Owners of small gardens want the lawn kept short without pushing a mower every week. They need a robotic lawn mower for up to 500 m². It works alone inside a boundary wire, goes back to its charging station, stays out in the rain and is safe near people and pets. When it touches an obstacle from any side, it must notice and turn away. The owner sets the cutting height by hand and changes worn blades with one hand tool.

The buyer moulds and assembles garden machines for several brands and has its own tool room. It has no paint line, and its assemblers join everything by hand with powered screwdrivers. Two brands will sell the same mower, each in its own colour. The charging station and the wire already exist, and the mower must suit them.

| Target or limit | Value |
|---|---|
| Lawn | 500 m², slopes up to 30 per cent |
| Running time per charge | 1.35 h at 45 W average |
| Supply on board | 25.2 V nominal |
| Charging station | 29.4 V, 1.5 A; two prongs 40 mm apart, 128 mm above the ground |
| Size, at most | 620 x 430 x 300 mm |
| Mass, at most | 9 kg |
| Cutting width | at least 160 mm |
| Cutting height | from 35 mm or lower to 50 mm or higher |
| Blade stop, after the stop control or a lift | within 2 s, EN 50636-2-107 |
| Protection | IP24 |
| Volume | 30,000 a year |
| Factory cost | €160 or less |

The designer's answer:

## What the slope, the kerb and the bump ask

I size everything at the 9 kg limit.

- **Slope:** gravity takes 88 N x 0.287 = 25 N and rolling in grass about 13 N (coefficient 0.15). That is 38 N at the wheels.
- **Kerb:** I take a drop as 5 g. With the whole weight on two wheels, each carries 220 N.
- **Bump:** at 0.38 m/s the mower holds ½ x 9 x 0.38² = 0.65 J.

## The main choices

| Question | Chosen | Weighed against it | Why that loses |
|---|---|---|---|
| Drive | two rear wheels, two casters in front | four driven wheels | two more 650 g gearmotors in place of 0.2 kg of casters give 9.1 kg, and cost most |
| Feeling obstacles | a whole shell floating on rubber | a bumper strip with switches | the mower also turns on the spot and swings its flanks into things |
| Cutting | three small swinging blades | one rigid bar | a bar passes every stone's blow to the motor shaft |
| Cutting height | hand knob through gears | knob straight on the screw | 30 mm would take three turns, so the knob could carry no scale |
| Brand colour | separate top cover | one coloured shell | each brand would need its own stock of the largest moulding |

The cutter lies between axle and casters, 142 mm ahead of the axle. The two gearmotors lie crosswise in line. Each side needs 24 mm of gap, 100 of motor, 20 to the wheel and 36 of wheel, so the wheels span 360 mm and the fenders 390.

## Drive wheels

The 38 N at a 104 mm radius is 4.0 N·m, or 2.0 per wheel. The bought 100:1 gearmotor gives 3.2 N·m rated and 6 peak, so one wheel can briefly push alone. At 35 rpm the mower runs at 0.38 m/s.

The shaft is weakest where two flats cut its 10 mm end. A kerb gives 220 N x 18 mm / 68 mm³ = 58 MPa there, which steel takes easily. The 6801 bearing is tighter. If the gearbox's own bearing sits 10 mm behind its face, the overhung wheel loads the 6801 with about 130 N at rest and 640 N at the kerb. Some makers rate this size at only 670 N static.

At 6 N·m, plastic directly on the flats would see about 35 MPa. A steel hub with a 16 mm hexagon brings that to 8 MPa, so the wheel itself can be polypropylene.

## Moving the motor without a large seal

The cutter motor must rise and fall 30 mm through the floor of a dry box. A sliding seal round its 82 mm cup would be large and would clog with grass. Instead, an oval housing covers the opening from inside and is sealed to the floor. Its inside may get wet and drains through two holes. Only an 8 mm screw journal and the motor lead pass through it.

One turn of the knob gives 42/15 x 28/21 = 3.73 turns of a 10 mm lead screw. The full 30 mm takes 0.80 of a turn, which leaves room for a scale. Such a steep screw runs back by itself. About 10 N of cutter makes 10 x 10/2π x 3.73 = 59 N·mm at the knob's gear, and a detent in its teeth must hold that with 1.4 N, or 7 N in a 5 g drop. What its leaf gives is still to be calculated; if that is less, the leaf must be thicker. One tooth is 0.9 mm of height.

## Blades

Each blade pivots at 63 mm and reaches 90 mm, for a 180 mm cut. At 3,200 rpm a 2.5 g blade pulls with about 20 N, which a shouldered screw in a brass insert carries. The motor drives the disc directly: 0.11 N·m at 335 rad/s is 37 W. A guard hangs 7 mm below the blades at the sides and opens ahead and behind, so that grass enters standing.

## Shell, lifting and stopping

Four rubber mounts, together an estimated 14 N/mm, absorb 0.65 J in 9.6 mm. The shell has 10 mm backward but 8 mm the other ways, so reversing stays under 0.3 m/s. Both leave about 5 per cent on a guess: the stiffness must be measured, and harder rubber or less speed chosen if it is lower. The speed for turning on the spot isn't settled either. Magnets on the shell over four Hall sensors report the direction.

A latch cuts the motor supply without the controller. The stop button clears it, and so does the lifted handle, or both casters dropping 10 mm. A relay then shorts the blade motor through 1.5 ohm. Two 240 g nose weights add 1.5 N·m about the axle to press the casters down uphill.

## Power and leads

29.4 V is seven cells at 4.2 V. One string of 2.5 Ah would hold 63 Wh and last 63/45 = 1.4 h, a thin margin that the charging diode's voltage drop and ageing can use up. So I take 3.0 Ah cells of the same size, at a higher price: they hold 76 Wh, and 76/45 = 1.7 h. The battery lies low behind the cutter, under the main board. The blade motor's lead has slack for the travel and leaves through a split grommet. The shell's lead ends in an M8 plug, long enough to join before the shell goes on.

## Materials and processes

At 30,000 a year, moulds pay for nearly every shape. Walls are mostly 2.5 to 3.2 mm, with draft. Colour goes into the plastic, as there is no paint line.

| Pieces | Material | Process |
|---|---|---|
| Shell, top cover, hatches, knob, stop button | ASA, for sunlight | injection moulded |
| Tub, height housing, hub plate, carrier, guard, wheels, clamp, stop base, mount frames | PP-GF30 | injection moulded; carrier's sleeves drilled |
| Lid, coil bracket | PC-ABS | injection moulded |
| Motor mounts, caster forks, handle, blade disc, charge socket, hinge keepers | PA6-GF30 | injection moulded; mounts bored |
| Hub gear, screw gear, detent; idler, caster wheels | acetal; PA6 | injection moulded |
| Tyres; wheel caps | TPE | moulded over the wheel; moulded |
| Shell mounts | EPDM | pressed |
| Wheel hubs, nose weights | sintered steel, zinc plated | pressed and sintered |
| Disc hub | aluminium 6061-T6 | turned |
| Blades | stainless 420 | stamped, hardened, ground |
| Blade screws; caster pins, rain electrodes | bolt steel; stainless 304 | cold headed |
| Charge contacts | phosphor bronze, nickel plated | stamped |

Motors, battery, lead screw, bearings, seals and connectors are bought.

## Building and opening it

The tub is filled from above: cutter, housing, gears, weights, battery, board. Drive units enter from the sides and casters from below. The lid, with panel and mounts, closes on a cord with 15 screws. Disc and wheels follow, and the finished shell presses onto its mounts. Two sizes of thread-forming screw join most of the mouldings. Blades change from below with one hexagon key.

## Check against the brief

| Target | Verdict |
|---|---|
| 500 m² | 0.38 m/s x 0.18 m x 1.35 h = 332 m² swept per charge, one charge every 3 h at best; coverage to be tested |
| 30 per cent slope | torque met, 2.0 of 3.2 N·m; grip on wet grass to be tested |
| 1.35 h at 45 W | met with a new, full battery: 25.2 V x 3.0 Ah / 45 W = 1.7 h. The charging diode's voltage drop and ageing may together take a fifth of that; how soon they do is to be tested |
| 25.2 V, charging station | met: seven cells; contacts 40 mm apart, in a port from 119 to 138 mm high, for prongs at 128. Whether the two coils suit the wire isn't shown: the buyer must give its signal |
| Size | met: 558 x 390 x 267 mm, within 620 x 430 x 300 |
| Mass | 8.0 kg estimated; to be weighed |
| Cutting width | met: 180 mm, 160 asked |
| Cutting height | met: 30 to 60 mm, 35 to 50 asked |
| Blade stop in 2 s | missed if the tail or one side is lifted by the shell, which doesn't clear the latch directly; after the stop button, the handle or both casters, to be tested; so is the guard, with the standard's foot probe |
| IP24 | to be tested |
| 30,000 a year | moulds and dies suit it; line time to be tested |
| €160 | not costed, so quotes must be gathered before release; two drives and one cell string serve it |
| Two colours | met: top cover, display hatch and knob change |
| Obstacle from any side | four Hall sensors watch the shell; the lightest touch they notice is to be tested |

Weak spots, of which I accept only the battery's:

- The wheel bearing has little reserve at a kerb: 640 of 670 N, with the gearbox's bearing guessed. Its maker must give that place, and a bearing with a higher rating be chosen.
- A new battery means taking off shell, lid and main board.
- An open hatch stands on a lever under 10 mm long, so a hard push loads its hinge heavily; that load must be worked out, and the keeper strengthened if needed.

The gravest stays open too: if someone lifts the tail or one side by the shell and not the handle, only the controller notices. Before release, that lift must clear the latch directly too, and tests must show that the blades then stop within 2 s and that bumps don't trip it. Still to be worked out are how far the rubber mounts let the shell rise under such a lift, and a sensor that tells this rise from a bump's 8 to 10 mm of travel. The model doesn't have that sensor yet.

design.py (build123d, millimetres) builds the pieces and their assembly, and ends with product, the parts list, where each made piece names the folder of its shop programs. Its other words: bodies: what moves as one, the first standing still; joins: how the copies of a body hold; joints: a tree, each at 0 in the pose drawn; holds_by: the pair that keeps a setting, or hand, or load; lifted: off the floor for this move; flexible: thin and springy; stops: copies that meet at the end of a range; couples: gears, screws, belts and cables; followers: pushed along until they touch; rolls: how it runs on the floor; springs: their two ends; cables: drawn only; order: each copy with the way it comes from, and how far; show: about six seconds of the product at work; along: threaded on before the wire is fixed; bends: pressed aside as the other moves; yearly: how many are made in a year; spec: the ratings, loads, sizes and flows of such a product; drives: what moves each axis; tools: tool points with their payload; unit: two parts of one bought reducer or screw. Part 1 of 4:

FILE: design.py
"""Robotic lawn mower for 500 m2: a sealed chassis on two drive wheels and two casters, under a floating shell."""

import math
from functools import cache
from itertools import accumulate

from build123d import *


# The nose points to +x, the left side to +y; the origin is on the lawn under the drive axle.
WALL, SHELL_T, COVER_T, HATCH_T, RIB, DRAFT, GAP = 2.5, 2.8, 3.2, 3, 1.6, 1.5, 0.3
SIDES = (-1, 1)
PILOT, CLEAR, BOSS = 3.1, 4.4, 8.4  # for 3.9 mm thread-forming screws
SMALL_PILOT, SMALL_CLEAR, SMALL_BOSS = 2.3, 3.3, 6.4  # for 2.9 mm thread-forming screws
PRESS = 0.06  # how much smaller a moulded hole is than the pin in it
COVE, ROOT = WALL / 2, 0.6  # radii inside the corners between walls, and at the roots of ribs and small bosses
BRIM = 1.5  # the outside radius of a corner where a film, a seal or a scale needs the flat face beside it
SHUT_OFF = 3  # the lean of edges along which a mould's halves shut on each other
AXLE_Z = 104


def paired(points):
    """Each point, and its twin on the other side."""
    return [(p[0], s * p[1], *p[2:]) for p in points for s in (SIDES if p[1] else (1,))]


def oblong(x0, x1, y0, y1, r=0):
    return [(x0, y0, r), (x1, y0, r), (x1, y1, r), (x0, y1, r)]


# Skin
PLAN = [(-144, 0), (-142, 62), (-135, 110), (-113, 147), (-65, 168), (30, 174), (140, 174), (230, 171), (283, 166),
        (333, 155), (365, 138), (389, 113), (403, 80), (410, 38), (411, 0)]
PLAN_JOINT = 5
FLANK = [(10, -5.4), (98, -3.6), (104, 0), (275, 5.8)]  # height, inset from the plan: bumper band, its ledge, side wall
ROOF = [  # x, crown height, crease (y, z), foot of the side facet (y, z)
    (-160, 245, 133, 243, 180, 196), (-90, 245, 133, 242, 180, 195), (-20, 245, 135, 241, 180, 194), (45, 243, 134, 238, 179, 191),
    (105, 240, 131, 233, 176, 189), (167, 234, 125, 225, 167, 189), (217, 227, 117, 217, 158, 187), (267, 217, 106, 208, 145, 179),
    (317, 203, 93, 196, 128, 167), (362, 187, 78, 181, 107, 155), (395, 173, 66, 169, 92, 143), (432, 155, 52, 153, 74, 128)]
FACET_BULGE, LEDGE_FALL, ROOF_REACH = 1.2, 0.2, 215
DECK_Z = 243
TAIL, TAIL_LEAN = [(-98, 0), (-98, 129, 32), (120, 200, 40), (480, 200, 40), (480, 0)], 35  # the tail facet at deck height
NOSE, NOSE_R, NOSE_LEAN = (409, 143), 380, 19
FENDER = [(124, 16, 92, 145), (160, 16, 95, 141), (180, 8, 101, 132), (198, 2, 105, 119)]  # y, centre x, centre z, radius
FENDER_Y, FENDER_YAW, FENDER_SWEEP = 190, 2.3, 88
ARCH_X, ARCH_R, ARCH_Y, ARCH_FOOT = 2, 114, 138, 20
SWEEP = [(168, 140, 185, 108), (188, 116, 150, 74)]  # the ledge curves up into the fender: y, x of its upright end, x and z of its level end
SWEEP_TOP, SWEEP_END, SWEEP_FACE, SWEEP_YAW = 165, 225, (122, 184.5), 6
SEAM = [(104, 199), (167, 196), (217, 192), (267, 184), (317, 172), (362, 160), (400, 146), (432, 133)]  # lower edge of the top cover
SURROUND = [(-92, 0), (-92, 92, 16), (12, 93, 50), (55, 109, 50), (150, 104, 300), (225, 82, 200), (305, 43, 200), (365, 25, 5), (365, 0)]
HUMP = [  # x, top height, half width of the top, foot (y, z)
    (-70, 259, 60, 83, 244), (-15, 259, 60, 86, 243), (25, 258, 61, 93, 241), (58, 256.5, 62, 99, 239), (90, 254.5, 63, 100, 238),
    (125, 250.5, 62, 98, 235), (170, 243.5, 58, 90, 229), (215, 234.5, 52, 77, 224), (265, 222.5, 42, 56, 214), (325, 198, 30, 40, 191)]
HUMP_CROWN, HUMP_BULGE = 1.5, [3.5, 3, 2, 1, 0.6, 0.6, 0.6, 0.6, 0.5, 0.4]
HEM_Z, TAIL_HEM = 38, [(0, 155), (83, 155, 6), (100, 132, 6), (147, 114, 6), (172, 88, 4), (230, 88)]
GROOVE_Z, GROOVE_PITCH, GROOVE_X, GROOVE_STAGGER, GROOVES = 88, 13, 232, 12, 4
GROOVE_H, GROOVE_DEEP = 5, 1.4
LINER_X, LINER_Y, LINER_Z, LINER_LEAN = (-110, 78), 134, 225, 5  # where the shell ends under the top cover, at that height

# Hatches and their wells
DISPLAY_HATCH = [(-37, 0), (-37, 50, 2), (-62, 50, 6), (-62, 81, 12), (5, 84, 60), (57, 97.5, 8), (81.5, 62, 8), (81.5, 0)]
DISPLAY_LIP_X, DISPLAY_ROUND = 80.3, 9  # the front edge is square, the rear one round
DISPLAY_WELL = [(-41, 0), (-41, 70, 8), (15, 76, 40), (59, 104, 5), (84.5, 63, 8), (84.5, 0)]
HEIGHT_HATCH = [(91, 0), (91, 64, 4), (119, 94, 4), (170, 88, 200), (213, 75, 4), (213, 0)]
HEIGHT_WELL = [(90, 0), (90, 64.6, 5), (118.2, 95.8, 5), (170.5, 90, 200), (217, 76, 5), (217, 0)]
WELL_Z = 211
NOTCH_R = 12
HINGES = {"display": (70, 246.5), "height": (201, 227)}  # x, z of the axles
HATCH_OPENS, HATCH_LIPS = {"display": 84, "height": 82}, {"display": DISPLAY_LIP_X, "height": HEIGHT_HATCH[-1][0]}  # an open hatch stands on its front edge, on two ledges ahead of the axle
HINGE_D, HINGE_HALF, LUG_T, FORK_T = 6, 30, 3.5, 4.2
STIFFENER_Y = HINGE_HALF + LUG_T + 2
KEEPER_X, KEEPER_DROP, KEEPER_SCREW = (-17, 9), HINGE_D / 2 + 2.35, (-12, 18)
HINGE_PAD, PAD_R = (7, 48, 3), 1.5
HATCH_RESTS = {"display": (-28, 65, 240), "height": (96, 40, 244)}
STOP_NOTCH = (-98, 51)  # rear edge and half width of the gap round the stop button, in shell and top cover
# The windows leave the shell 10 mm of travel back on its mounts, and 8 forward and to each side
PANEL_WINDOW = [(STOP_NOTCH[0], 0), (*STOP_NOTCH, 3), (-47, STOP_NOTCH[1], 2), (-47, 64, 5), (66.5, 64, 5), (66.5, 38, 2), (90, 38), (90, 0)]  # at deck height
KNOB_WINDOW_D, KEEPER_WINDOW = 82, (150, 37)
COVER_SCREWS = paired([(-60, 113, 229), (60, 122, 224), (185, 112, 209), (340, 58, 177)])  # x, y, tip of the boss
PORT_HALF, PORT_Z, BROW_X = 41, (119, 138), 413.5
SOCKET_X, SOCKET_TOP, SOCKET_SCREWS = (387, 403), 140.5, paired([(391, 51)])
CONTACT, CONTACT_Y, CONTACT_HOLE_X = (11, 16, 28, 0.4), 20, 7  # foot, width, height, thickness
CONTACT_BEND, CONTACT_PRELOAD = 1.5, 2  # its inner radius, and how many degrees further it is bent than it sits
CONTACT_X, CONTACT_SEAT_Z = 392.5, 108  # the leaf stands 3 clear of the port's back wall; its foot and terminal lie under the floor
RAIN, RAIN_Z, RAIN_PIN = paired([(336, 4)]), (184, 198.5), (3, 18, 5, 1.5)  # shank, its length, head, its height
CLIP_AT = (315, -69.5, 174.7)  # the screw of the nylon P-clip for the nose lead

# Chassis
RIM = [(-96, 0), (-96, 114, 22), (266, 114, 14), (285, 75, 14), (342, 74, 10), (350, 95, 8), (368, 91, 8), (371, 52, 20), (371, 34, 7.5),
       (354, 28, 7.5), (354, 0)]  # the line of the gasket
RIM_Z, FLANGE_T, FLANGE_IN, FLANGE_OUT = 137, 4.4, 4, 4.5
CORD, CORD_GROOVE = 3, (3.7, 2.3)
FLOOR_Z, SUMP_Z, SUMP_X = 92, 52, 43  # undersides
LID_SCREWS = paired([(-104, 58), (-52, 122), (52, 122), (152, 122), (245, 122), (289, 85), (377.5, 74), (362, 0)])  # one in each caster's bay
LID_PEGS, LID_PEG = paired([(102, 122)]), (4, 5)  # they find the lid before its screws do
BUFFERS, BUFFER_X = LID_SCREWS[-3:-1], 390  # two noses on the flange end the shell's backward travel
LID_EAR, LID_FLANGE_T, LID_BOSS_H = 11, 3, 14
LID_SIDE = [(-120, 200), (214, 200, 8), (231, 168, 8), (284, 168, 20), (332, 151, 20), (400, 147)]
LID_Z, LID_STEP_Z = LID_SIDE[0][1], LID_SIDE[2][1]
EAR_PLATE = [(258, 112), (281, 71), (346, 70), (352, 98), (342, 141, 14), (288, 141, 14)]  # the ears end the shell's sideways travel
EAR_CUP, EAR_Z = [(288, 110, 10), (298, 78, 8), (334, 77, 8), (344, 108, 10), (341, 139, 13), (290, 139, 10)], 108
EAR_DRAINS, EAR_DRAIN_D = paired([(300, 99), (332, 99)]), 5
WEIGHT_AT, WEIGHT, WEIGHT_SCREW_X, WEIGHT_EAR_T, WEIGHT_PAD = (316, 120), (44, 28, 36), 16.5, 4, (12, 18, 2)
HANDLE_Z, HANDLE_X, HANDLE_H, HANDLE_W = 110, -137, 16, 15
HANDLE_PIVOT, HANDLE_Y, HANDLE_LIFT = (-105, 103), LID_SCREWS[1][1], 18  # the handle swings up by that angle before it carries
HANDLE_PIN, HANDLE_EYE, CLEVIS = (4, 20), 4.4, (-114, 16, 2.2)  # grooved pin ISO 8745; its hole in the handle; rear face, gap and cheek of the tub's clevis
HANDLE_MAGNET = (-102, HANDLE_Y, 75.5)  # south face up, on a finger under the left arm, which swings away from the tub
DOCK_SOCKET, SEAL_RING = (200, 122), (1, 0.8)  # x, z of the M8 socket in the left wall; a flat rubber ring, free and squeezed
COILS, COIL, COIL_Z, COIL_POSTS, BRACKET_Z = paired([(353, 50)]), (12, 24), 110, paired([(326, 51)]), 122
BRACKET = [(320, 0), (320, 59, 5), (362, 59, 8), (362, 41, 8), (346, 38, 3), (346, 0)]
BATTERY_X, BATTERY, BATTERY_PAD = -55, (67, 132, 21), (22, 110, 3)  # seven 18650 cells side by side
CLAMP_X, CLAMP_Y, CLAMP_W = -62, 76, 26
CLAMP_Z = SUMP_Z + WALL + BATTERY[2] + 2
BOARD, BOARD_Z, BOARD_T = (-83, 36, 103), 129, 1.6  # rear edge, front edge, half width
BOARD_POSTS = paired([(-76, 96), (30, 96), (30, 0)])
BOARD_SCREWS = [*BOARD_POSTS, (CLAMP_X, 0)]
POST_D, POST_DRAFT = 9.5, 1.2
MOTOR_SOCKETS, BATTERY_SOCKET = [(26, 33), (26, -24), (26, -78)], (12, 94)  # left wheel, blade, right wheel
SIDE_SOCKETS = {"rear sensor": -63, "front sensor": -52, "caster sensor": -41, "coil": -29, "dock": -11}  # x, along both side edges
SIDE_SOCKET_Y, PANEL_HEADER, STOP_SOCKET, PANEL_SOCKET, SMALL_SOCKET_H = 96, (-75, -26), (-75, 44), (-32, 0), 7
HANDLE_SOCKET = (-75, 76)
SOCKET_PITCH, SOCKET_W, SOCKET_H, PLUG_H = 4.2, 9.6, 12.8, 10  # Mini-Fit Jr.

# Shell mounts, panel and stop button
MOUNTS = paired([(-62, 82, LID_Z), (256, 62, LID_STEP_Z)])
MOUNT_H, MOUNT_D, MOUNT_FOOT, MOUNT_GRIP, MOUNT_BARB = 32, 13.7, 32, 12, 0.55
FRAME_SIDE, FRAME_SCREW = 42, 16
HALLS, HALL_DROP = paired([(-19, 99, LID_Z), (252, 92, LID_STEP_Z)]), 10  # bump sensors
HALL_BOARD, HALL_NOSE, HALL_SCREW_X, HALL_PEG = (25, 14, 1.6), 3, 11, (18.5, 2.4)  # from the sensor: the board's end, its screw, and a peg with its diameter
MAGNET, MAGNETS = (8, 3), [(x - 4, y, z + 5.5) for x, y, z in HALLS]  # over and behind the sensors, so that the field tells a bump ahead from one behind
CASTER_HALL, HANDLE_HALL = (67, 143.5), (-87, 88.5)  # lift sensors: y and z beside a caster, x and z at the handle
VENT_AT, VENT = (-20, -75), (8, 16, 0.3)  # hole, membrane, its thickness; over the buzzer
CONSOLE, CONSOLE_Z = (-41, 53, 53), 215  # rear edge, front edge, half width
KEY_HEIGHT, KEY_SEAT = 9.5, 0.1  # the tact switches stand that much on the board's copper and mask; their stems touch the film
PANEL_Z, PANEL_SCREWS = CONSOLE_Z - KEY_HEIGHT - KEY_SEAT - BOARD_T, paired([(-32, 44), (44, 44)])
KEYS = [(x, y) for x in (-8, -23) for y in (30, 15, 0, -15, -30) if (x, y) != (-8, 15)]
KEY_HOLE, LAMP_AT, KEYPAD = (12.5, 12.5, 2.5), (-8, 15), (91, 103, 0.175, 4)
LCD_X, LCD, LCD_VIEW = 23, (38, 68, 6.5), (32, 60)
STOP_X, STOP, STOP_Z, STOP_TRAVEL = -67.5, (39, 80), (250, 267), 3
STOP_RIM, STOP_SLOT = (3.5, 0.6), (8, 10)  # the raised border of its face, and the slot in each end
STOP_CEILING = STOP_Z[1] - STOP_RIM[1] - WALL
STOP_BASE, STOP_DECK_Z, STOP_STEM_Y, STOP_SEAT_Z, STOP_EAR_Y = (40, 84), 255.5, 24, 243, 49
STOP_GUIDE, STOP_GUIDE_Z, STOP_GUIDE_DRAFT = (12, 12.4), 212, 0.55  # the middle stem and its sleeve at their lower ends
STOP_SPRING = (10, 0.7, 27)  # outside, wire, free length
SWITCH_Z, SWITCH_TOWER_D, SWITCH_GAP = 204, 30, 0.6  # the seat of a 16 mm panel push button, and the idle stroke above it
SWITCH_SEAT = SWITCH_Z + SEAL_RING[1]

# Drive wheels
TYRE_R, LUG_H, LUGS, TYRE_T, TYRE_LIP = 100, 4, 22, 4, 3
WHEEL_Y, WHEEL_W, BEAD_R, FIELD_R = 144, 36, 89, 82
SPOKE_ANGLE, SPOKE_W, SLOT_W, SLOT_DEEP, FIELD_DEEP, FIELD_DRAFT = 87, (28, 38), (10, 17), 8, 11, 22
WHEEL_HUB_L, CAP_D = 21, 22
PAD_Y, DRIVE_SCREWS = 124, [(x, y) for x in (-30, 30) for y in (-15, 15)]
GEARMOTOR_D, GEARMOTOR_L, GEARMOTOR_PCD, GEARMOTOR_PILOT = 42, 100, 35, 18
AXLE_D, SHAFT_D, SHAFT_FLAT, SHAFT_SHORT = 12, 10, 3.5, 1  # in bearing and seal; in the hub, with two flats that end short of its face, so that the nut clamps it
BEARING_PLAY = 0.03  # the shaft slides through its bearing, and is bonded in it
WHEEL_HEX, WHEEL_FLANGE, WHEEL_WASHER = 16, (22, 2.5), (6.4, 20, 1.5)  # of the steel hub
MOUNT_PLATE, MOUNT_COLLAR, MOUNT_LIP = (72, 56), GEARMOTOR_D + 8, 2.5  # the mount's lip centres it on the tub's collar
MOUNT_T, BEARING_Z, BEARING_W, SEAL_Z, SEAT_D, SEAT_TOP = 3.5, 4, 5, 10.5, 21, 18  # bearing 6801 and seal 12 x 21 x 7
SEAT_BORE = SEAT_D - 0.08  # bored after moulding

# Casters
CASTERS, TRAIL, ROLLER_R, ROLLER_W = paired([(316, 90)]), 20, 36, 30
CROWN_Z, FORK_HALF, FORK_LEG, FORK_NOSE, FORK_TOP = 76, 20.5, 4, 12, 86
TOWER_Z, TOWER_D = (87, 142), 15
PIN_D, PIN_HEAD, CLIP_D, CLIP_T = 7.95, (14, 2.5), 7, 0.9  # E-clips DIN 6799 size 7
STEM_D = 7.8  # 8 b11: the stem falls freely through its two pressed-in 8 mm bushes
CASTER_DROP, RING_MAGNET = 10, (8, 16, 5)  # a lifted caster drops until the ring magnet on its stem, south face down, lies on the upper bush
RING_Z = TOWER_Z[1] + 1 + CASTER_DROP
STEM_L, AXLE_L = RING_Z + RING_MAGNET[2] - CROWN_Z, 2 * FORK_HALF - 0.4

# Cutter and its height unit
CUT_X, CUT_Z, CUT_TRAVEL = 142, 45, 15
OVAL, OVAL_FOOT_Z, OVAL_LUG_Z, OVAL_TOP = oblong(CUT_X - 75, CUT_X + 75, -98, 98, 68), FLOOR_Z + WALL + CORD_GROOVE[1], 107, 177
OVAL_SCREWS = paired([(CUT_X + s * x, y) for x, y in ((66, 88), (85, 0)) for s in SIDES])  # at the corners, and in the middle of each long side
LUG_L, LUG_W, LUG_RIB_H = 20, 13, 8
OVAL_DRAINS = [(CUT_X + s * 60, 0) for s in SIDES]  # through the floor between collar and housing
GROMMET_AT, GROMMET_D, BLADE_LEAD = (-15, 161), 23, 4.5  # y, z of a hole in the housing's rear wall that the blade motor's plug passes
MODULE, HUB_TEETH, PINION_TEETH, IDLER_TEETH, SCREW_TEETH, BACKLASH = 2, 42, 15, 28, 21, 0.2
GEAR_W, LOW_GEAR_Z, HIGH_GEAR_Z, PLATE_Z, PLATE_SIDE = 6, 177.5, 184, 191, 94
PLATE_PITCH = MODULE * (HUB_TEETH + PINION_TEETH) / 2 / math.sqrt(2)
PLATE_SCREWS = [(CUT_X + a * PLATE_PITCH, b * PLATE_PITCH) for a in SIDES for b in SIDES]
IDLER_AT = PLATE_SCREWS[1]
SCREW_AT = (CUT_X, PLATE_PITCH + math.sqrt((MODULE * (IDLER_TEETH + SCREW_TEETH) / 2) ** 2 - PLATE_PITCH ** 2))
HUB_D, HUB_BORE, HUB_WAIST, HUB_TOP, HUB_SLOT = 30, 25, 8, 210, (4, 5.5)
HUB_SEAL = (40, 4)
KNOB_D, KNOB_Z, KNOB_BAR, KNOB_WELL = 60, (204, 221, 234), 14, 6.4
DETENT_SPAN, DETENT_Y, DETENT_LEAF, DETENT_NOSE, DETENT_H = 72, -50, 1.6, (45.3, 3.2), 4
LEAD, LEAD_D, LEAD_SQUARE, NUT, NUT_SCREW_X = 10, 10, 5.5, (14, 14, 28, 2.5), 11  # Tr10 x 10; nut body, its length, flange, its thickness
JOURNAL_D, JOURNAL_SEAL = 8, (10.4, 2)  # the groove for an O-ring 8 x 1.5
KNOB_TURN = CUT_TRAVEL / LEAD * 360 * PINION_TEETH / HUB_TEETH * SCREW_TEETH / IDLER_TEETH
RODS, ROD_D, ROD_L, ROD_Z, SLEEVE_Z, SLEEVE_BORE = [(CUT_X + s * 36, 52) for s in SIDES], 8, 80, 94, (117, 152), 8.3
CUP_D, CUP_Z, COLLAR_TOP = 82, (67, 135), 104
CUT_MOTOR, CUT_MOTOR_PCD, CUT_SHAFT_D, CUT_SHAFT_FLAT = (52, 58), 38, 8, 3.5
CUT_SHOULDER_D, CUT_SHAFT_SHORT, HUB_LEAD_IN = 10, 0.5, 0.4  # the shaft ends inside the hub, so that its screw draws this against the shoulder
DRAINS, DRAIN_D = paired([(16, 28)]), 4  # through cup and guard, for water and cooling air
GUARD_R, GUARD_HEM, GUARD_SCREW_R = 96, (38, 49), 33.5
DISC_R, DISC_Z, DISC_SEAT_Z, DISC_PCD = 74, 46, 54.5, 26
DISC_HUB, DISC_SPIGOT = (36, 9), (14, 2.5)
CUT_FACE_Z, HUB_END_Z = CUP_Z[0] + 3, DISC_SEAT_Z - DISC_SPIGOT[1]
BLADE, BLADE_EYE, BLADE_HOLE, PIVOT_R, BLADE_BEVEL = (35, 18, 0.6), 8, 6.3, 63, 20
PIVOT_HEAD, PIVOT_SHOULDER, PIVOT_SOCKET, PIVOT_L = (11, 2.4), (6, 1.2), (2.5, 1.8), 8
PIVOT_RELIEF = (3.1, 1.1)  # the M4 thread runs out in this neck, so that the shoulder seats on the insert
INSERT, INSERT_FLANGE = (7, 7), (9, 1)  # brass, M4: the blade screw's shoulder bears on its lower end
INSERT_HOLE = INSERT[0] - 0.4  # the knurl melts into its wall

# Dock socket, as sold
CIRCULAR_CONNECTOR_SPOTS = [(1.237, 1.237), (-1.237, 1.237), (-1.237, -1.237), (1.237, -1.237)]  # contacts' places, x and y
CIRCULAR_CONNECTOR_PIND = 1  # pin diameter of the plug
CIRCULAR_CONNECTOR_KEYS = [90]  # keyways round the insert, only indicated
CIRCULAR_CONNECTOR_RIBS = []  # ribs round the insert in place of keyways (B), only indicated
CIRCULAR_CONNECTOR_KEYW = 0.9  # width of keyway or rib, only indicated
CIRCULAR_CONNECTOR_MATE = 8  # inner thread, which takes the screw of a cable plug with pins, pitch 1 mm
CIRCULAR_CONNECTOR_CORE = 5.4  # insert diameter
CIRCULAR_CONNECTOR_DEEP = 7  # depth of the room for the plug
CIRCULAR_CONNECTOR_THREAD = 10  # thread in the panel
CIRCULAR_CONNECTOR_FACE = 3  # front end above the seat
CIRCULAR_CONNECTOR_TAIL = 12  # housing behind the seat
CIRCULAR_CONNECTOR_CUP = 3  # length of the solder ends
CIRCULAR_CONNECTOR_L = 18  # length overall
CIRCULAR_CONNECTOR_FLANGE = 13  # flange diameter
CIRCULAR_CONNECTOR_FZ = 0  # where the flange begins
CIRCULAR_CONNECTOR_FT = 3  # flange thickness
CIRCULAR_CONNECTOR_NUT = 12  # nut across flats
CIRCULAR_CONNECTOR_NZ = -4.5  # where the nut begins
CIRCULAR_CONNECTOR_NUTT = 2.5  # nut thickness

# Dock plug, as sold
CIRCULAR_CONNECTOR_PLUG_SPOTS = [(1.237, 1.237), (-1.237, 1.237), (-1.237, -1.237), (1.237, -1.237)]  # pins' places, x and y
CIRCULAR_CONNECTOR_PLUG_PIND = 1  # pin diameter
CIRCULAR_CONNECTOR_PLUG_THREAD = 8  # ring's outside thread, pitch 1 mm; a plug with pins screws into its socket
CIRCULAR_CONNECTOR_PLUG_REACH = 6.5  # thread length
CIRCULAR_CONNECTOR_PLUG_RINGD = 10  # grip diameter of the ring
CIRCULAR_CONNECTOR_PLUG_RINGL = 11  # ring length
CIRCULAR_CONNECTOR_PLUG_CUPD = 6.5  # diameter of the cup round the pins
CIRCULAR_CONNECTOR_PLUG_CORE = 5.6  # bore of the cup
CIRCULAR_CONNECTOR_PLUG_BODY = 12.5  # body diameter
CIRCULAR_CONNECTOR_PLUG_TURN = 19  # from the front end to the bend
CIRCULAR_CONNECTOR_PLUG_ANGLE = 90  # bend
CIRCULAR_CONNECTOR_PLUG_ARM = 24  # from the bend to the cable's end
CIRCULAR_CONNECTOR_PLUG_CABLE = 5  # thickest cable

# Stop switch, as sold
PANEL_PUSH_BUTTON_BARREL = 16  # barrel thread, major diameter
PANEL_PUSH_BUTTON_HEAD = 18  # head diameter
PANEL_PUSH_BUTTON_HEAD_H = 2  # head height
PANEL_PUSH_BUTTON_BUTTON = 12  # button diameter
PANEL_PUSH_BUTTON_RAISE = 3  # how far the button stands above the head
PANEL_PUSH_BUTTON_TRAVEL = 2.5  # button travel
PANEL_PUSH_BUTTON_THREAD_L = 15  # threaded length behind the panel's front
PANEL_PUSH_BUTTON_DEPTH = 26  # depth behind the panel's front, without the tabs
PANEL_PUSH_BUTTON_TABS = [[-4.0, 0], [0, 0], [4.0, 0]]  # tabs' places, x and y
PANEL_PUSH_BUTTON_TAB_L = 7  # tab length
PANEL_PUSH_BUTTON_NUT = 18  # nut across flats
PANEL_PUSH_BUTTON_PANEL = 2  # panel thickness for which the nut is drawn
PANEL_PUSH_BUTTON_RING = []  # diameter of the light ring, on lit sizes

# Clip of the nose lead, as sold
P_CLIP_NYLON_D = 5  # diameter of the cable or bundle that it holds
P_CLIP_NYLON_W = 10  # width of the band
P_CLIP_NYLON_T = 1.2  # thickness of the band
P_CLIP_NYLON_BEND = 1  # inner radius of the upper leg's bend
P_CLIP_NYLON_HOLE = 4.4  # screw hole
P_CLIP_NYLON_HX = 10.5  # from the cable's axis to the screw
P_CLIP_NYLON_END = 15.5  # from the cable's axis to the legs' end


def tan(degrees):
    return math.tan(math.radians(degrees))


def polar(r, degrees, about=(0, 0)):
    return about[0] + r * math.cos(math.radians(degrees)), about[1] + r * math.sin(math.radians(degrees))


def whole(half):
    """The closed outline of a half that starts and ends on the centre line."""
    inner = half[1:-1]
    return [*inner, *[(p[0], -p[1], *p[2:]) for p in reversed(inner)]]


def outline(corners, inset=0.0):
    """A sketch through corners (x, y, radius), set in by inset."""
    if sum(a[0] * b[1] - b[0] * a[1] for a, b in zip(corners, corners[1:] + corners[:1])) < 0:
        corners = corners[::-1]
    spots, runs = [Vector(*c[:2]) for c in corners], []
    for k, corner in enumerate(corners):
        a, b = (spots[k] - spots[k - 1]).normalized(), (spots[(k + 1) % len(spots)] - spots[k]).normalized()
        turn = math.atan2(a.cross(b).Z, a.dot(b))
        inward, way = Vector(-a.Y - b.Y, a.X + b.X).normalized(), math.copysign(1, turn)
        tip = spots[k] + inward * (inset / math.cos(turn / 2))
        r = max(corner[2] - way * inset, 0.6) if corner[2:] and corner[2] else 0
        lead = r * math.tan(abs(turn) / 2)
        runs.append((tip - a * lead, tip + inward * (way * r * (1 / math.cos(turn / 2) - 1)), tip + b * lead) if r else (tip,))
    edges = []
    for run, after in zip(runs, runs[1:] + runs[:1]):
        if len(run) > 1:
            edges.append(Edge.make_three_point_arc(*run))
        assert (after[0] - run[-1]).dot(after[len(after) // 2] - run[len(run) // 2]) > 0, f"no room for the corner at {run[0]}"
        edges.append(Edge.make_line(run[-1], after[0]))
    return Face(Wire(edges))


def prism(sketch, z0, z1, draft=DRAFT):
    """The sketch at z0, extruded to z1 and narrowing by the draft on its way."""
    face = outline(sketch) if isinstance(sketch, list) else sketch.faces()[0]
    way = Vector(0, 0, abs(z1 - z0))
    solid = Solid.extrude_taper(face, way, draft) if draft else Solid.extrude(face, way)
    return Pos(Z=z0) * (solid if z1 > z0 else solid.mirror(Plane.XY))


def post(at, d, z0, z1, draft=1.0):
    """A round boss or hole, d across at z0 and narrowing by the draft toward z1."""
    plane, h = Plane((at[0], at[1], z0), x_dir=(1, 0, 0), z_dir=(0, 0, z1 - z0)), abs(z1 - z0)
    return Solid.make_cone(d / 2, d / 2 - h * tan(draft), h, plane) if draft else Solid.make_cylinder(d / 2, h, plane)


def boss(at, d, tip, root, draft=1.0):
    """A round boss, d across at its tip."""
    return post(at, d, tip, root, -draft)


def pilot(at, d, mouth, end):
    """A drafted hole for a thread-forming screw."""
    return post(at, d + 0.1, mouth, end, 0.55)


def rib(a, b, tip, root, thick=RIB):
    """A drafted rib from a to b, of that thickness at its tip."""
    a, b = Vector(*a[:2]), Vector(*b[:2])
    along, half = (b - a).normalized(), thick / 2 + abs(tip - root) * tan(0.6)
    across = Vector(-along.Y, along.X) * half
    return prism([(p.X, p.Y) for p in (a - across, b - across, b + across, a + across)], root, tip, 0.6)


def block(x0, x1, y0, y1, z0, z1):
    return Solid.make_box(abs(x1 - x0), abs(y1 - y0), abs(z1 - z0), Plane((min(x0, x1), min(y0, y1), min(z0, z1))))


def across(sketch, y0, y1):
    """A side view (x, z), extruded from y0 to y1."""
    face = outline(sketch) if isinstance(sketch, list) else sketch
    return Solid.extrude(Plane.XZ.offset(-y0) * face, (0, y1 - y0, 0))


def turned(profile):
    """A half section (r, z, radius), revolved about z."""
    return Solid.revolve(Plane.XZ * outline(profile), 360, Axis.Z)


def level(edges, *heights):
    """Those of the edges that lie level at one of these heights."""
    return [edge for edge in edges if any(all(abs((edge @ k).Z - z) < 0.001 for k in (0, 0.3, 1)) for z in heights)]


def eased(solid, r, z):
    """The solid with its edges at that height rounded."""
    return solid.fillet(r, level(solid.edges(), z))


def creases(body):
    """The edges along which its faces meet at a corner."""
    sides = [(edge, [face.normal_at(edge @ 0.5) for face in body.faces() if edge in face.edges()]) for edge in body.edges()]
    return [edge for edge, normals in sides if normals[0].get_angle(normals[-1]) > 40]


def blended(r, body, *others):
    """The bodies as one, with the corners rounded in which the others meet the first."""
    both = body.fuse(*others)
    return both.fillet(r, new_edges(body, *others, combined=both))


def two(solid):
    return [solid, solid.mirror(Plane.XZ)]


def sideways(side, y=0, x=0, z=AXLE_Z):
    """A place whose z points out of that side of the mower."""
    return Location(Plane((x, side * y, z), x_dir=(1, 0, 0), z_dir=(0, side, 0)))


def centred(at, length, width, r=0):
    return oblong(at[0] - length / 2, at[0] + length / 2, at[1] - width / 2, at[1] + width / 2, r)


def tube(at, outer, bore, tip, root, draft=1.0):
    """A hollow boss, with those diameters at its tip."""
    return boss(at, outer, tip, root, draft) - post(at, bore, tip, root, draft / 2)


def lying(d, start, way, length):
    return Solid.make_cylinder(d / 2, length, Plane(start, z_dir=way))


def hexagon(flats, z0, z1):
    return prism([polar(flats / math.sqrt(3), a) for a in range(0, 360, 60)], z0, z1, 0)


def peg(d, high):
    """A locating peg with a pointed end."""
    return turned([(0, 0), (d / 2, 0), (d / 2 - 0.02 * high, 0.6 * high), (d / 4, high), (0, high)])


def lead_in(at, d, mouth, way=-1, deep=0.5):
    """The chamfer of a hole that runs that way along z from its mouth."""
    return post(at, d + 2 * deep, mouth, mouth + way * (deep + 0.5), 45)


def on(p, z=None):
    return Pos(p[0], p[1], p[2] if z is None else z)


def under(p, z=None):
    return on(p, z) * Rot(180, 0, 0)


def flatted(d, flat, z0, z1, sides=SIDES):
    """A shaft with flats toward those sides of x."""
    return post((0, 0), d, z0, z1, 0).cut(*(block(s * flat, s * d, -d, d, z0, z1) for s in sides))


# The skin. Each body takes t, its depth under the outer surface.
def plan(inset, z):
    """The outline from above, set in by inset: one curve round the tail and one round the nose, which meet inside the fenders."""
    spots, edges = [Vector(*p) for p in PLAN] + [Vector(x, -y) for x, y in PLAN[-2:0:-1]], []
    ways = [((b - a) / (b - a).length ** 2 + (c - b) / (c - b).length ** 2).normalized() for a, b, c in zip(spots[-1:] + spots, spots, spots[1:] + spots[:1])]
    for run in (range(-PLAN_JOINT, PLAN_JOINT + 1), range(PLAN_JOINT, len(spots) - PLAN_JOINT + 1)):
        pace = list(accumulate(((spots[k + 1] - spots[k]).length for k in run[:-1]), initial=0))
        moved = [spots[k] + Vector(ways[k].Y * inset, -ways[k].X * inset, z) for k in run]
        edges.append(Edge.make_spline(moved, [ways[run[0]] * pace[-1], ways[run[-1]] * pace[-1]], parameters=[s / pace[-1] for s in pace], scale=False))
    return Wire(edges)


def vault(x, points, t, slope, bulges):
    """A section across the mower through points (y, z) from the centre line outward, sunk by t."""
    spots = [Vector(x, *p) for p in points]
    normals = [Vector(0, a.Z - b.Z, b.Y - a.Y).normalized() for a, b in zip(spots, spots[1:])]
    normals = [Vector(0, 0, 1), *((a + b) / (1 + a.dot(b)) for a, b in zip(normals, normals[1:])), normals[-1]]
    left = [p - n * (t * math.hypot(1, slope)) for p, n in zip(spots, normals)]
    left.append(Vector(x, left[-1].Y, 0))
    twin = lambda p: Vector(p.X, -p.Y, p.Z)
    edges = [Edge.make_bezier(twin(left[1]), Vector(x, 0, 2 * left[0].Z - left[1].Z), left[1]), Edge.make_line(left[-1], twin(left[-1]))]
    for a, b, bulge in zip(left[1:], left[2:], [*bulges, 0, 0]):
        run = [a, (a + b) / 2 + Vector(0, a.Z - b.Z, b.Y - a.Y).normalized() * (2 * bulge), b] if bulge else [a, b]
        edges += [(Edge.make_bezier if bulge else Edge.make_line)(*way) for way in (run, [twin(p) for p in run])]
    return Wire(edges)


def slopes(rows):
    near = [(rows[max(k - 1, 0)], rows[min(k + 1, len(rows) - 1)]) for k in range(len(rows))]
    return [(b[1] - a[1]) / (b[0] - a[0]) for a, b in near]


@cache
def roof(t):
    return Solid.make_loft([vault(x, [(0, top), (yc, zc), (yf, zf), (ROOF_REACH, zf - LEDGE_FALL * (ROOF_REACH - yf))], t, slope, [FACET_BULGE])
                            for (x, top, yc, zc, yf, zf), slope in zip(ROOF, slopes(ROOF))])


@cache
def hump(t):
    """The raised spine that the two hatches are part of; its bevels run on under the roof."""
    sections = []
    for (x, top, yt, yf, zf), slope, bulge in zip(HUMP, slopes(HUMP), HUMP_BULGE):
        edge = Vector(yt, top - HUMP_CROWN)
        foot = Vector(yf, zf) + (Vector(yf, zf) - edge).normalized() * 9
        sections.append(vault(x, [(0, top), (edge.X, edge.Y), (foot.X, foot.Y)], t, slope, [bulge]))
    return Solid.make_loft(sections)


def arch(x, z, r, floor):
    """A round arch with leaning legs, in side view."""
    feet = [polar(r, a, (x, z)) for a in (SHUT_OFF, 180 - SHUT_OFF)]
    spread = (feet[0][1] - floor) * tan(SHUT_OFF)
    low = [(feet[0][0] + spread, floor), (feet[1][0] - spread, floor)]
    return Wire([Edge.make_line(low[0], feet[0]), Edge.make_three_point_arc(feet[0], (x, z + r), feet[1]), Edge.make_line(feet[1], low[1]), Edge.make_line(low[1], low[0])])


@cache
def fender(t):
    sections = []
    for (y, x, z, r), steep in zip(FENDER, (1, 1.05, 1.2, 1.3)):
        r, lead = r - t * steep, 4 / 3 * tan(FENDER_SWEEP / 4) * (r - t * steep)
        edges, feet = [], []
        for s in SIDES:
            knee = Vector(x + s * polar(r, 90 - FENDER_SWEEP)[0], y, z + polar(r, 90 - FENDER_SWEEP)[1])
            up, top = Vector(-s * tan(90 - FENDER_SWEEP), 0, 1), Vector(x, y, z + r)
            feet.append(knee - up * (knee.Z - 14))
            edges += [Edge.make_line(feet[-1], knee), Edge.make_bezier(knee, knee + up.normalized() * lead, top + Vector(s * lead, 0, 0), top)]
        sections.append(Wire([*edges, Edge.make_line(*feet)]))
    return Solid.make_loft(sections).split(Plane((0, FENDER_Y - t, AXLE_Z), z_dir=(tan(FENDER_YAW), 1, tan(1))), Keep.BOTTOM)


def sweep_up(t):
    """Behind the bumper's grooves the band swells into the fender, and its ledge turns up along the wheel arch."""
    sections = []
    for y, upright, level, z in SWEEP:
        top, foot = Vector(upright - 1.6 * t - 16, y, SWEEP_TOP), Vector(level - t, y, z - 1.9 * t)
        knee, end = Vector(upright - 1.6 * t, y, foot.Z), Vector(SWEEP_END, y, foot.Z)
        corners = [foot, end, Vector(end.X, y, 12), Vector(90, y, 12), Vector(90, y, top.Z), top]
        sections.append(Wire([Edge.make_bezier(top, knee, foot), *(Edge.make_line(a, b) for a, b in zip(corners, corners[1:]))]))
    face = Plane((SWEEP_FACE[0], SWEEP_FACE[1] - t, AXLE_Z), z_dir=(tan(SWEEP_YAW), 1, tan(1)))
    return Solid.make_loft(sections, ruled=True).split(face, Keep.BOTTOM)


@cache
def skin(t):
    with BuildPart() as body:
        add(Solid.make_loft([plan(inset + t, z - 0.3 * t) for z, inset in FLANK], ruled=True))
        add(roof(t), mode=Mode.INTERSECT)
        add(prism(outline(whole(TAIL), t * math.hypot(1, tan(TAIL_LEAN)) - (DECK_Z - 5) * tan(TAIL_LEAN)), 5, 252, TAIL_LEAN), mode=Mode.INTERSECT)
        x, y, z = NOSE[0] + 20 * tan(NOSE_LEAN) - t * math.hypot(1, tan(NOSE_LEAN)), 130, NOSE[1] - 20
        bow = Edge.make_three_point_arc((x - y * y / 2 / NOSE_R, -y, z), (x, 0, z), (x - y * y / 2 / NOSE_R, y, z))
        ahead = Face(Wire([bow, *Wire.make_polygon([bow @ 1, (450, y, z), (450, -y, z), bow @ 0], close=False).edges()]))
        add(Solid.extrude(ahead, (-70 * tan(NOSE_LEAN), 0, 70)), mode=Mode.SUBTRACT)
        wing = fender(t).solid()
        if t:  # the creases are crisp outside and rounded inside
            fillet([edge for edge in creases(body.part) if edge.center().Z > AXLE_Z], COVER_T / 2)
            wing = wing.fillet(COVER_T / 2, [edge for edge in creases(wing) if edge.center().Y > FENDER[1][0] and edge.center().Z > ARCH_FOOT])
        add(two(wing))
    return body.part


@cache
def cover_zone(grow):
    """All that lies above the top cover's lower edge; on the fenders this edge points at the axle."""
    line = [Vector(x + 0.4 * grow, z - grow) for x, z in SEAM]
    corners = [line[-1], Vector(line[-1].X, 300), Vector(-200, 300), Vector(-200, 0), Vector(10 + grow, 0), Vector(10 + grow, AXLE_Z - 0.4 * grow), line[0]]
    return across(Face(Wire([Edge.make_spline(line), *(Edge.make_line(a, b) for a, b in zip(corners, corners[1:]))])), -240, 240)


def surround(inset):
    return prism(outline(whole(SURROUND), inset), 165, 280, 0)


@cache
def wheel_arches():
    (x, knee), top = polar(ARCH_R, SHUT_OFF, (ARCH_X, AXLE_Z)), HEM_Z + 2 * ARCH_FOOT
    leg = lambda z: (x + (knee - z) * tan(SHUT_OFF), z)
    foot = [(x - 9, 0), (x - 9, top), leg(top), (*leg(HEM_Z + 4), ARCH_FOOT), (x + 2 * ARCH_FOOT, HEM_Z - 1), (x + 2 * ARCH_FOOT, 0)]
    return two(across(Face(arch(ARCH_X, AXLE_Z, ARCH_R, 0)), ARCH_Y, 240) + across(foot, ARCH_Y, 240))


def tail_opening():
    view = whole([(z, y, *r) for y, z, *r in TAIL_HEM] + [(0, 230), (0, 0)])
    return Solid.extrude(Plane((-200, 0, 0), x_dir=(0, 0, 1), z_dir=(-1, 0, 0)) * outline(view), (200, 0, 0))


def well(half, t):
    return eased(prism(outline(whole(half), -t), 262, WELL_Z - t, 2), COVE + t, WELL_Z - t)


@cache
def shell_body(t):
    """The shell lies in the skin along the flanks and round the hatches, and one wall deeper under the top cover."""
    with BuildPart() as top:
        add(roof(t) & surround(GAP + t))
        if t:
            fillet([edge for edge in creases(top.part) if edge.center().Z > SEAM[4][1]], COVE)
        add(hump(t) & surround(GAP + t + 1) & block(HUMP[3][0] + 3, 400, -200, 200, 170, 290))
    with BuildPart() as body:
        add([skin(t), *two(sweep_up(t))])
        add(cover_zone(GAP + t), mode=Mode.SUBTRACT)
        add(skin(t + COVER_T + GAP))
        if not t:  # the two rebates that the top cover lies in have rounded roots
            fillet([edge for edge in body.edges(Select.NEW) if edge.center().X > SEAM[0][0] - 1 and edge.center().Z > AXLE_Z], ROOT)
        add(top.part)
        if not t:
            fillet(body.edges(Select.NEW), ROOT)
        add([well(DISPLAY_WELL, 0.8 * t), well(HEIGHT_WELL, 0.8 * t)], mode=Mode.SUBTRACT)
    return body.part


def liner_edges():
    """What the shell leaves open under the tail and the fenders of the top cover."""
    rear, front = LINER_X
    view = whole([(-200, 0), (-200, 236), (front, 236), (front, LINER_Y, 10), (rear, LINER_Y, 26), (rear, 0)])
    return prism(outline(view, -LINER_Z * tan(LINER_LEAN)), 0, 290, LINER_LEAN)


def bumper_grooves():
    cutters = []
    for k in range(GROOVES):
        z = GROOVE_Z - k * GROOVE_PITCH + GROOVE_H / 2
        inset = FLANK[0][1] + (FLANK[1][1] - FLANK[0][1]) * (z - FLANK[0][0]) / (FLANK[1][0] - FLANK[0][0])
        rims = [(z - GROOVE_H / 2 - 0.8, -1), (z - GROOVE_H / 2 + 1.3, GROOVE_DEEP), (z + GROOVE_H / 2 - 0.3, GROOVE_DEEP), (z + GROOVE_H / 2 + 0.2, -1)]
        waist = Solid.make_loft([plan(inset + deep, h) for h, deep in rims], ruled=True)
        x = GROOVE_X - k * GROOVE_STAGGER
        cutters.append(across([(x - 2, rims[0][0] + 0.3), (450, rims[0][0] + 0.3), (450, rims[3][0] - 0.05), (x + 3, rims[3][0] - 0.05)], -200, 200) - waist)
    (x0, z0), (x1, z1) = ((GROOVE_X - k * GROOVE_STAGGER, GROOVE_Z - k * GROOVE_PITCH) for k in (-0.4, GROOVES))  # a slanted seam closes the ribbed panel behind
    seam = across([(x0 - 8, z0), (x0 - 3, z0), (x1 - 3, z1), (x1 - 8, z1)], -200, 200)
    return [*cutters, seam - Solid.make_loft([plan(inset + 0.9, z) for z, inset in FLANK[:2]], ruled=True)]


def panel_window(floor):
    """For the stop button and the panel; it cuts through the rear wall of the display's well."""
    return prism(outline(whole(PANEL_WINDOW), (DECK_Z - 262) * tan(SHUT_OFF)), 262, floor, SHUT_OFF) - block(DISPLAY_WELL[-1][0] - 2.1, 100, -60, 60, 190, 270)


def well_windows():
    """The openings in the floors of the wells: for the stop button and the panel, for the knob, and under each hinge."""
    keeper = prism(oblong(KEEPER_WINDOW[0], HEIGHT_WELL[-1][0] - 2.1, -KEEPER_WINDOW[1], KEEPER_WINDOW[1], 3), WELL_Z + 1, WELL_Z - 12, 1)
    return [panel_window(WELL_Z - 12), keeper, post((CUT_X, 0), KNOB_WINDOW_D, WELL_Z + 1, WELL_Z - 12)]


def cover_cups(t):
    """The dimples in the shell that the top cover's bosses stand in."""
    return [boss(p, BOSS + 3 + 2 * t, p[2] - t, p[2] + 22, 3) for p in COVER_SCREWS]


def charge_port():
    return Pos(BROW_X + 4, 0, sum(PORT_Z) / 2) * Rot(0, 90, 0) * prism(centred((0, 0), PORT_Z[1] - PORT_Z[0] + 0.6, 2 * PORT_HALF, 3), 0, -16, 1)


def hinge_ledge(which, ahead):
    """The point (x, z), that far ahead of the axle, of the plane in which the open hatch's front edge stands."""
    (x, z), turn = HINGES[which], math.radians(HATCH_OPENS[which])
    return x + ahead, z - (HATCH_LIPS[which] - x - ahead * math.cos(turn)) / math.sin(turn)


def axle_room(which):
    """The room under an axle, between its arms; it widens downward."""
    (x, z), r, floor = HINGES[which], HINGE_D / 2 + 0.4, WELL_Z - 6
    foot = centred((x, 0), 2 * (r + (z - floor) * tan(SHUT_OFF)), 2 * (HINGE_HALF + (z - floor) * tan(0.6)))
    return Solid.make_loft([(Pos(Z=high) * outline(view)).outer_wire() for view, high in ((foot, floor), (centred((x, 0), 2 * r, 2 * HINGE_HALF), z))], ruled=True)


def hinge_axle(which):
    """An axle between two arms, which stand on the front wall of the well."""
    (x, z), r, wall = HINGES[which], HINGE_D / 2 + 0.6, (DISPLAY_WELL if which == "display" else HEIGHT_WELL)[-1][0]
    foot, wide, y = WELL_Z - 2, r + 0.3, HINGE_HALF + LUG_T / 2
    side = [(x - wide + r * tan(SHUT_OFF), z + r, r - 0.2), (x + wide, z + r, r - 0.2), hinge_ledge(which, wide + 0.6), hinge_ledge(which, wall - x), (wall - 0.8, foot, 2.5),
            (x - wide - (z - foot) * tan(SHUT_OFF), foot)]
    arm = prism(centred((x, y), 60, LUG_T + 2 * (z - foot) * tan(0.6)), foot, z + r, 0.6) & across(side, 0, 2 * y)
    return [lying(HINGE_D, (x, -HINGE_HALF - 1, z), (0, 1, 0), 2 * HINGE_HALF + 2), *two(arm - axle_room(which))]


def make_shell():
    with BuildPart() as room:
        add(shell_body(SHELL_T))
        add(cover_cups(WALL), mode=Mode.SUBTRACT)
        for x, y, z in MOUNTS:  # sockets for the rubber mounts, each with a pin that sets the height
            top = z + MOUNT_H
            add([tube((x, y), MOUNT_D + 4.3, MOUNT_D, top - MOUNT_GRIP, top + 24), boss((x, y), 3, top, top + 24)], mode=Mode.SUBTRACT)
        for p in MAGNETS:  # hollow stems with a seat for a magnet
            seat, root = p[2] + MAGNET[1], p[2] + 48
            add(boss(p, MAGNET[0] + 3, p[2], root).cut(post(p, MAGNET[0] + 0.1, p[2], seat, 0), post(p, MAGNET[0] - 1, seat, root, 0.55)), mode=Mode.SUBTRACT)
        add(boss(CLIP_AT, BOSS, CLIP_AT[2], 205) - pilot(CLIP_AT, PILOT, CLIP_AT[2], CLIP_AT[2] + 17), mode=Mode.SUBTRACT)
        add([boss(p, SMALL_BOSS, SOCKET_TOP, 180) for p in SOCKET_SCREWS] + [boss(p, 6, RAIN_Z[0], 200) for p in RAIN], mode=Mode.SUBTRACT)
    with BuildPart() as shell:
        add(shell_body(0))
        add(cover_cups(0), mode=Mode.SUBTRACT)
        add(prism(whole([(402, 0), (402, PORT_HALF + 2), (BROW_X - 1.5, PORT_HALF + 1, 3), (BROW_X + 0.3, 0.5 * PORT_HALF, 200), (BROW_X, 0)]), PORT_Z[1], PORT_Z[1] + WALL, 10))
        add(boss((RAIN[0][0], 0), 15, RAIN_Z[1], RAIN_Z[1] - 5, 20))
        add(room.part, mode=Mode.SUBTRACT)
        add([block(-250, 450, -250, 250, 0, HEM_Z), liner_edges()], mode=Mode.SUBTRACT)
        add(wheel_arches(), mode=Mode.SUBTRACT)
        add([*bumper_grooves(), charge_port(), *well_windows()], mode=Mode.SUBTRACT)
        (xd, yd, zd), (xh, yh, zh) = HATCH_RESTS.values()
        add([*two(rib((xd, yd - 3), (xd, yd + 6.3), zd, WELL_Z - GAP)), *two(rib((xh - 6, yh), (xh + 3, yh), zh, WELL_Z - GAP)),
             rib((CUT_X - KNOB_WINDOW_D / 2 - 8, 0), (CUT_X - KNOB_WINDOW_D / 2 - 1, 0), WELL_Z + 1, WELL_Z - 1),  # the knob's pointer
             *(solid for which in HINGES for solid in hinge_axle(which))])
        add([post(p, CLEAR, p[2] + 1, p[2] - 4, 0) for p in COVER_SCREWS] + [pilot(p, SMALL_PILOT, SOCKET_TOP, SOCKET_TOP + 23) for p in SOCKET_SCREWS]
            + [post(p, RAIN_PIN[0] - PRESS, *RAIN_Z, 0) for p in RAIN], mode=Mode.SUBTRACT)
    return shell.part


def stop_notch():
    return prism(oblong(STOP_NOTCH[0], STOP_X, -STOP_NOTCH[1], STOP_NOTCH[1], 3), 250, 225, 0)


def make_top_cover():
    with BuildPart() as cover:
        add(skin(0))
        add(skin(COVER_T).cut(*(boss(p, BOSS, p[2], p[2] + 20) for p in COVER_SCREWS)), mode=Mode.SUBTRACT)
        add(cover_zone(0), mode=Mode.INTERSECT)
        add([surround(0), stop_notch(), tail_opening()], mode=Mode.SUBTRACT)
        add([*wheel_arches(), *(post(p, PILOT, p[2], p[2] + 11.2, 0) for p in COVER_SCREWS)], mode=Mode.SUBTRACT)
    return cover.part

def hatch_fittings(which):
    """Under a hatch: two forks that straddle the shell's axle, two ribs outside its arms, two bosses for the keeper, and two feet."""
    (x, z), (xr, yr, zr), r = HINGES[which], HATCH_RESTS[which], HINGE_D / 2 + 0.15
    foot, y = z - KEEPER_DROP, HINGE_HALF - 0.7 - FORK_T / 2
    fork = rib((x - 6, y), (x + KEEPER_X[1] + 0.3, y), foot, z + 16, FORK_T) - across([(x - r - 0.1, foot - 1), (x + r + 0.1, foot - 1), (x + r, z + r, r - 0.1), (x - r, z + r, r - 0.1)], 0, 40)
    stiffener = rib((x + KEEPER_X[0] - 8, STIFFENER_Y), (x + KEEPER_X[1] + 0.3, STIFFENER_Y), foot + 1, z + 16, 2)
    rest = rib((xr - 4, yr), (xr + 4, yr), zr, 262) if which == "display" else rib((xr, yr - 4), (xr, yr + 4), zr, 262)
    return [*two(fork), *two(stiffener), *two(rest), *(boss(p, SMALL_BOSS, foot, z + 20) for p in keeper_screws(which))]


def keeper_screws(which):
    return paired([(HINGES[which][0] + KEEPER_SCREW[0], KEEPER_SCREW[1], HINGES[which][1] - KEEPER_DROP)])


def display_hatch_body(t):
    """Its front edge is open; at the rear a wall runs round the stop button."""
    edge = [(x + 2 * t * (x > 50), y + t * (50 < x < 60), *r) for x, y, *r in DISPLAY_HATCH]
    rear, top = DISPLAY_HATCH[2][0], HUMP[0][1]
    side = outline([(rear - 2, 225), (110, 225), (110, top + 6), (-25, top + 6), (rear + 2, top - 2, DISPLAY_ROUND)], t)
    return hump(t) & prism(outline(whole(edge), t), 238 - t, 262, 4) & across(side, -120, 120)


def make_display_hatch():
    with BuildPart() as hatch:
        add(display_hatch_body(0))
        add([roof(-GAP), block(DISPLAY_LIP_X, 100, -100, 100, 248, 270)], mode=Mode.SUBTRACT)
        add(display_hatch_body(HATCH_T), mode=Mode.SUBTRACT)
        add([solid & hump(HATCH_T / 2) for solid in hatch_fittings("display")])
        add([pilot(p, SMALL_PILOT, p[2], p[2] + 12) for p in keeper_screws("display")], mode=Mode.SUBTRACT)
    return hatch.part


def make_height_hatch():
    with BuildPart() as hatch:
        add(hump(0) & prism(whole(HEIGHT_HATCH), 212, 262, 0))
        add(hump(HATCH_T).cut(*hatch_fittings("height")), mode=Mode.SUBTRACT)
        add([pilot(p, SMALL_PILOT, p[2], p[2] + 14.5) for p in keeper_screws("height")], mode=Mode.SUBTRACT)
        with Locations((HEIGHT_HATCH[0][0] - 4, 0, 250)):
            Cylinder(NOTCH_R, 20, mode=Mode.SUBTRACT)
    return hatch.part


def make_hinge_keeper():
    with BuildPart() as keeper:
        add(prism(oblong(*KEEPER_X, 1 - HINGE_HALF, HINGE_HALF - 1, 2), 0, -WALL))
        with Locations(*paired([KEEPER_SCREW])):
            Hole(SMALL_CLEAR / 2)
    return keeper.part


def pad(length, width, thickness, r=PAD_R):
    with BuildPart() as sheet:
        with BuildSketch():
            RectangleRounded(length, width, r)
        extrude(amount=thickness)
    return sheet.part


def make_hinge_pad():
    return pad(*HINGE_PAD)


def socket_pocket():
    return eased(prism(oblong(SOCKET_X[0] + WALL - 0.4, SOCKET_X[1] + 9, -PORT_HALF, PORT_HALF, 2.5), SOCKET_TOP, PORT_Z[0], SHUT_OFF), COVE, PORT_Z[0])


def make_charge_socket():
    """Each contact rises through a slot in the floor and leans on its front edge; ribs beside its foot keep it square."""
    (x0, x1), floor, half = SOCKET_X, PORT_Z[0], CONTACT[1] / 2
    with BuildPart() as socket:
        add(prism(oblong(x0, x1, -PORT_HALF - WALL, PORT_HALF + WALL, 2), SOCKET_TOP, floor - WALL, 1))
        add(prism(oblong(x0, x0 + 9, -SOCKET_SCREWS[1][1] - 5, SOCKET_SCREWS[1][1] + 5, 3), SOCKET_TOP, SOCKET_TOP - WALL, 1))
        for x, y, z in contact_screws():
            add([boss((x, y), SMALL_BOSS, z, floor - 1), rib((x, y - half - 1), (x, y + half + 1), z, floor - 1),
                 *(rib((x - 3, y + s * (half + 1.15)), (x + 2.8, y + s * (half + 1.15)), z - 2, floor - 1) for s in SIDES)])
        add([socket_pocket(), *(prism(oblong(CONTACT_X - 2.2, CONTACT_X + CONTACT[3], y - half - 0.6, y + half + 0.6), floor + 2, floor - 4, 0) for x, y, z in contact_screws())], mode=Mode.SUBTRACT)
        add([post(p, SMALL_CLEAR, SOCKET_TOP, SOCKET_TOP - 3, 0) for p in SOCKET_SCREWS] + [pilot(p, SMALL_PILOT, p[2], p[2] + 9.6) for p in contact_screws()], mode=Mode.SUBTRACT)
    return socket.part


def contact_screws():
    return paired([(CONTACT_X + CONTACT_HOLE_X, CONTACT_Y, CONTACT_SEAT_Z)])


def make_charge_contact():
    """A leaf spring: the dock's prong presses it back by up to 2 mm, with about 6 N."""
    foot, width, height, t = CONTACT
    with BuildPart() as contact:
        add(across([(0, 0, CONTACT_BEND + t), (foot, 0), (foot, t), (t, t, CONTACT_BEND), (t, height), (0, height)], -width / 2, width / 2))
        with Locations((CONTACT_HOLE_X, 0, t)):
            Hole(SMALL_CLEAR / 2)
    return contact.part


def make_rain_electrode():
    d, length, head, high = RAIN_PIN
    with BuildPart() as electrode:
        add(turned([(0, -length), (d / 2 - 0.4, -length), (d / 2, 0.7 - length), (d / 2, 0), (head / 2, 0), (head / 2, high, 1), (0, high)]))
    return electrode.part


# The chassis
def rim(inset):
    return outline(whole(RIM), inset)


def flanged(body, z):
    """Tub or lid with its flange, which reaches from the gasket's face to that height."""
    wall = body + prism(rim(-FLANGE_OUT), RIM_Z, z)
    root = wall.faces().filter_by(Plane.XY).filter_by_position(Axis.Z, z - 0.01, z + 0.01)[0].inner_wires()[0]
    return wall.fillet(COVE, root.edges()).fuse(*(post(p, LID_EAR, RIM_Z, z, DRAFT) for p in LID_SCREWS + LID_PEGS))


def bowl(body, t):
    """The body with all its corners rounded but those of its rim at the gasket, so that the wall keeps its thickness."""
    return body.fillet(COVE + WALL - t, [edge for edge in creases(body) if not level([edge], RIM_Z)])


def tub_body(t):
    """Shallow over the cutter, with a sump for the battery and the gearmotors behind it."""
    step = across(outline([(SUMP_X, FLOOR_Z, 4), (450, FLOOR_Z), (450, 0), (SUMP_X - FLOOR_Z * tan(DRAFT), 0)], -t), -200, 200)
    return bowl(prism(rim(FLANGE_IN - WALL + t), RIM_Z, SUMP_Z + t).cut(step).solid(), t)


def ear_cup(t):
    return bowl(prism(outline(EAR_CUP, t), RIM_Z, EAR_Z + t), t)


def weight_screws():
    return paired([(WEIGHT_AT[0] + s * WEIGHT_SCREW_X, WEIGHT_AT[1]) for s in SIDES])


def band(corners, outer, inner, z0, z1, draft=1.0):
    """A wall that follows an outline between two insets, drafted on both faces."""
    return prism(outline(corners, outer), z0, z1, draft) - prism(outline(corners, inner + abs(z1 - z0) * -tan(draft)), z1, z0, draft)


def dock_seat():
    """The place of the dock lead's socket on the tub's leaning wall; z points out."""
    x, z = DOCK_SOCKET
    return Location(Plane((x, RIM[1][1] - FLANGE_IN + WALL - (RIM_Z - z) * tan(DRAFT), z), x_dir=(1, 0, 0), z_dir=(0, 1, -tan(DRAFT))))


def dock_hole(length):
    return lying(10.3, dock_seat().position - Vector(0, 2 * WALL, 0), (0, 1, 0), length)


def clevis(y):
    """Two cheeks for an arm of the handle: it hangs against the rib ahead of its pin, and carries against the web behind."""
    (x, z), (rear, gap, cheek), wall = HANDLE_PIVOT, CLEVIS, RIM[0][0] + FLANGE_IN
    half, turn = (gap + cheek) / 2, math.radians(HANDLE_LIFT)
    stop = z + (HANDLE_Z - z + (x - rear) * math.sin(turn)) / math.cos(turn)
    side = across([(rear - 1, RIM_Z), (rear - 1, z - 6.5, 7), (wall + 1, z - 6.5), (wall + 1, RIM_Z)], y - gap, y + gap)
    cheeks = [rib((rear, y + s * half), (wall, y + s * half), z - 7, RIM_Z - 1, cheek) & side for s in SIDES]
    web = rib((rear + cheek / 2, y - half), (rear + cheek / 2, y + half), stop, RIM_Z - 1, cheek)
    fork = web.fuse(*cheeks)
    inner = [edge for edge in new_edges(web, *cheeks, combined=fork) if edge.center().X > rear + 1]
    return [fork.fillet(ROOT, inner), rib((x + 3, y), (wall, y), HANDLE_Z, RIM_Z - 1, cheek)]


def clevis_roof(y):
    rear, gap, cheek = CLEVIS
    return prism(oblong(rear - 1.2, RIM[0][0] + FLANGE_IN, y - gap / 2 - cheek - 1.4, y + gap / 2 + cheek + 1.4, 1.5), RIM_Z, RIM_Z - FLANGE_T)


def pin_holes(d, reach=12):
    """Across the two arms of the handle, from inside each one outward."""
    return [lying(d, (HANDLE_PIVOT[0], s * (HANDLE_Y - 12), HANDLE_PIVOT[1]), (0, s, 0), 12 + reach) for s in SIDES]
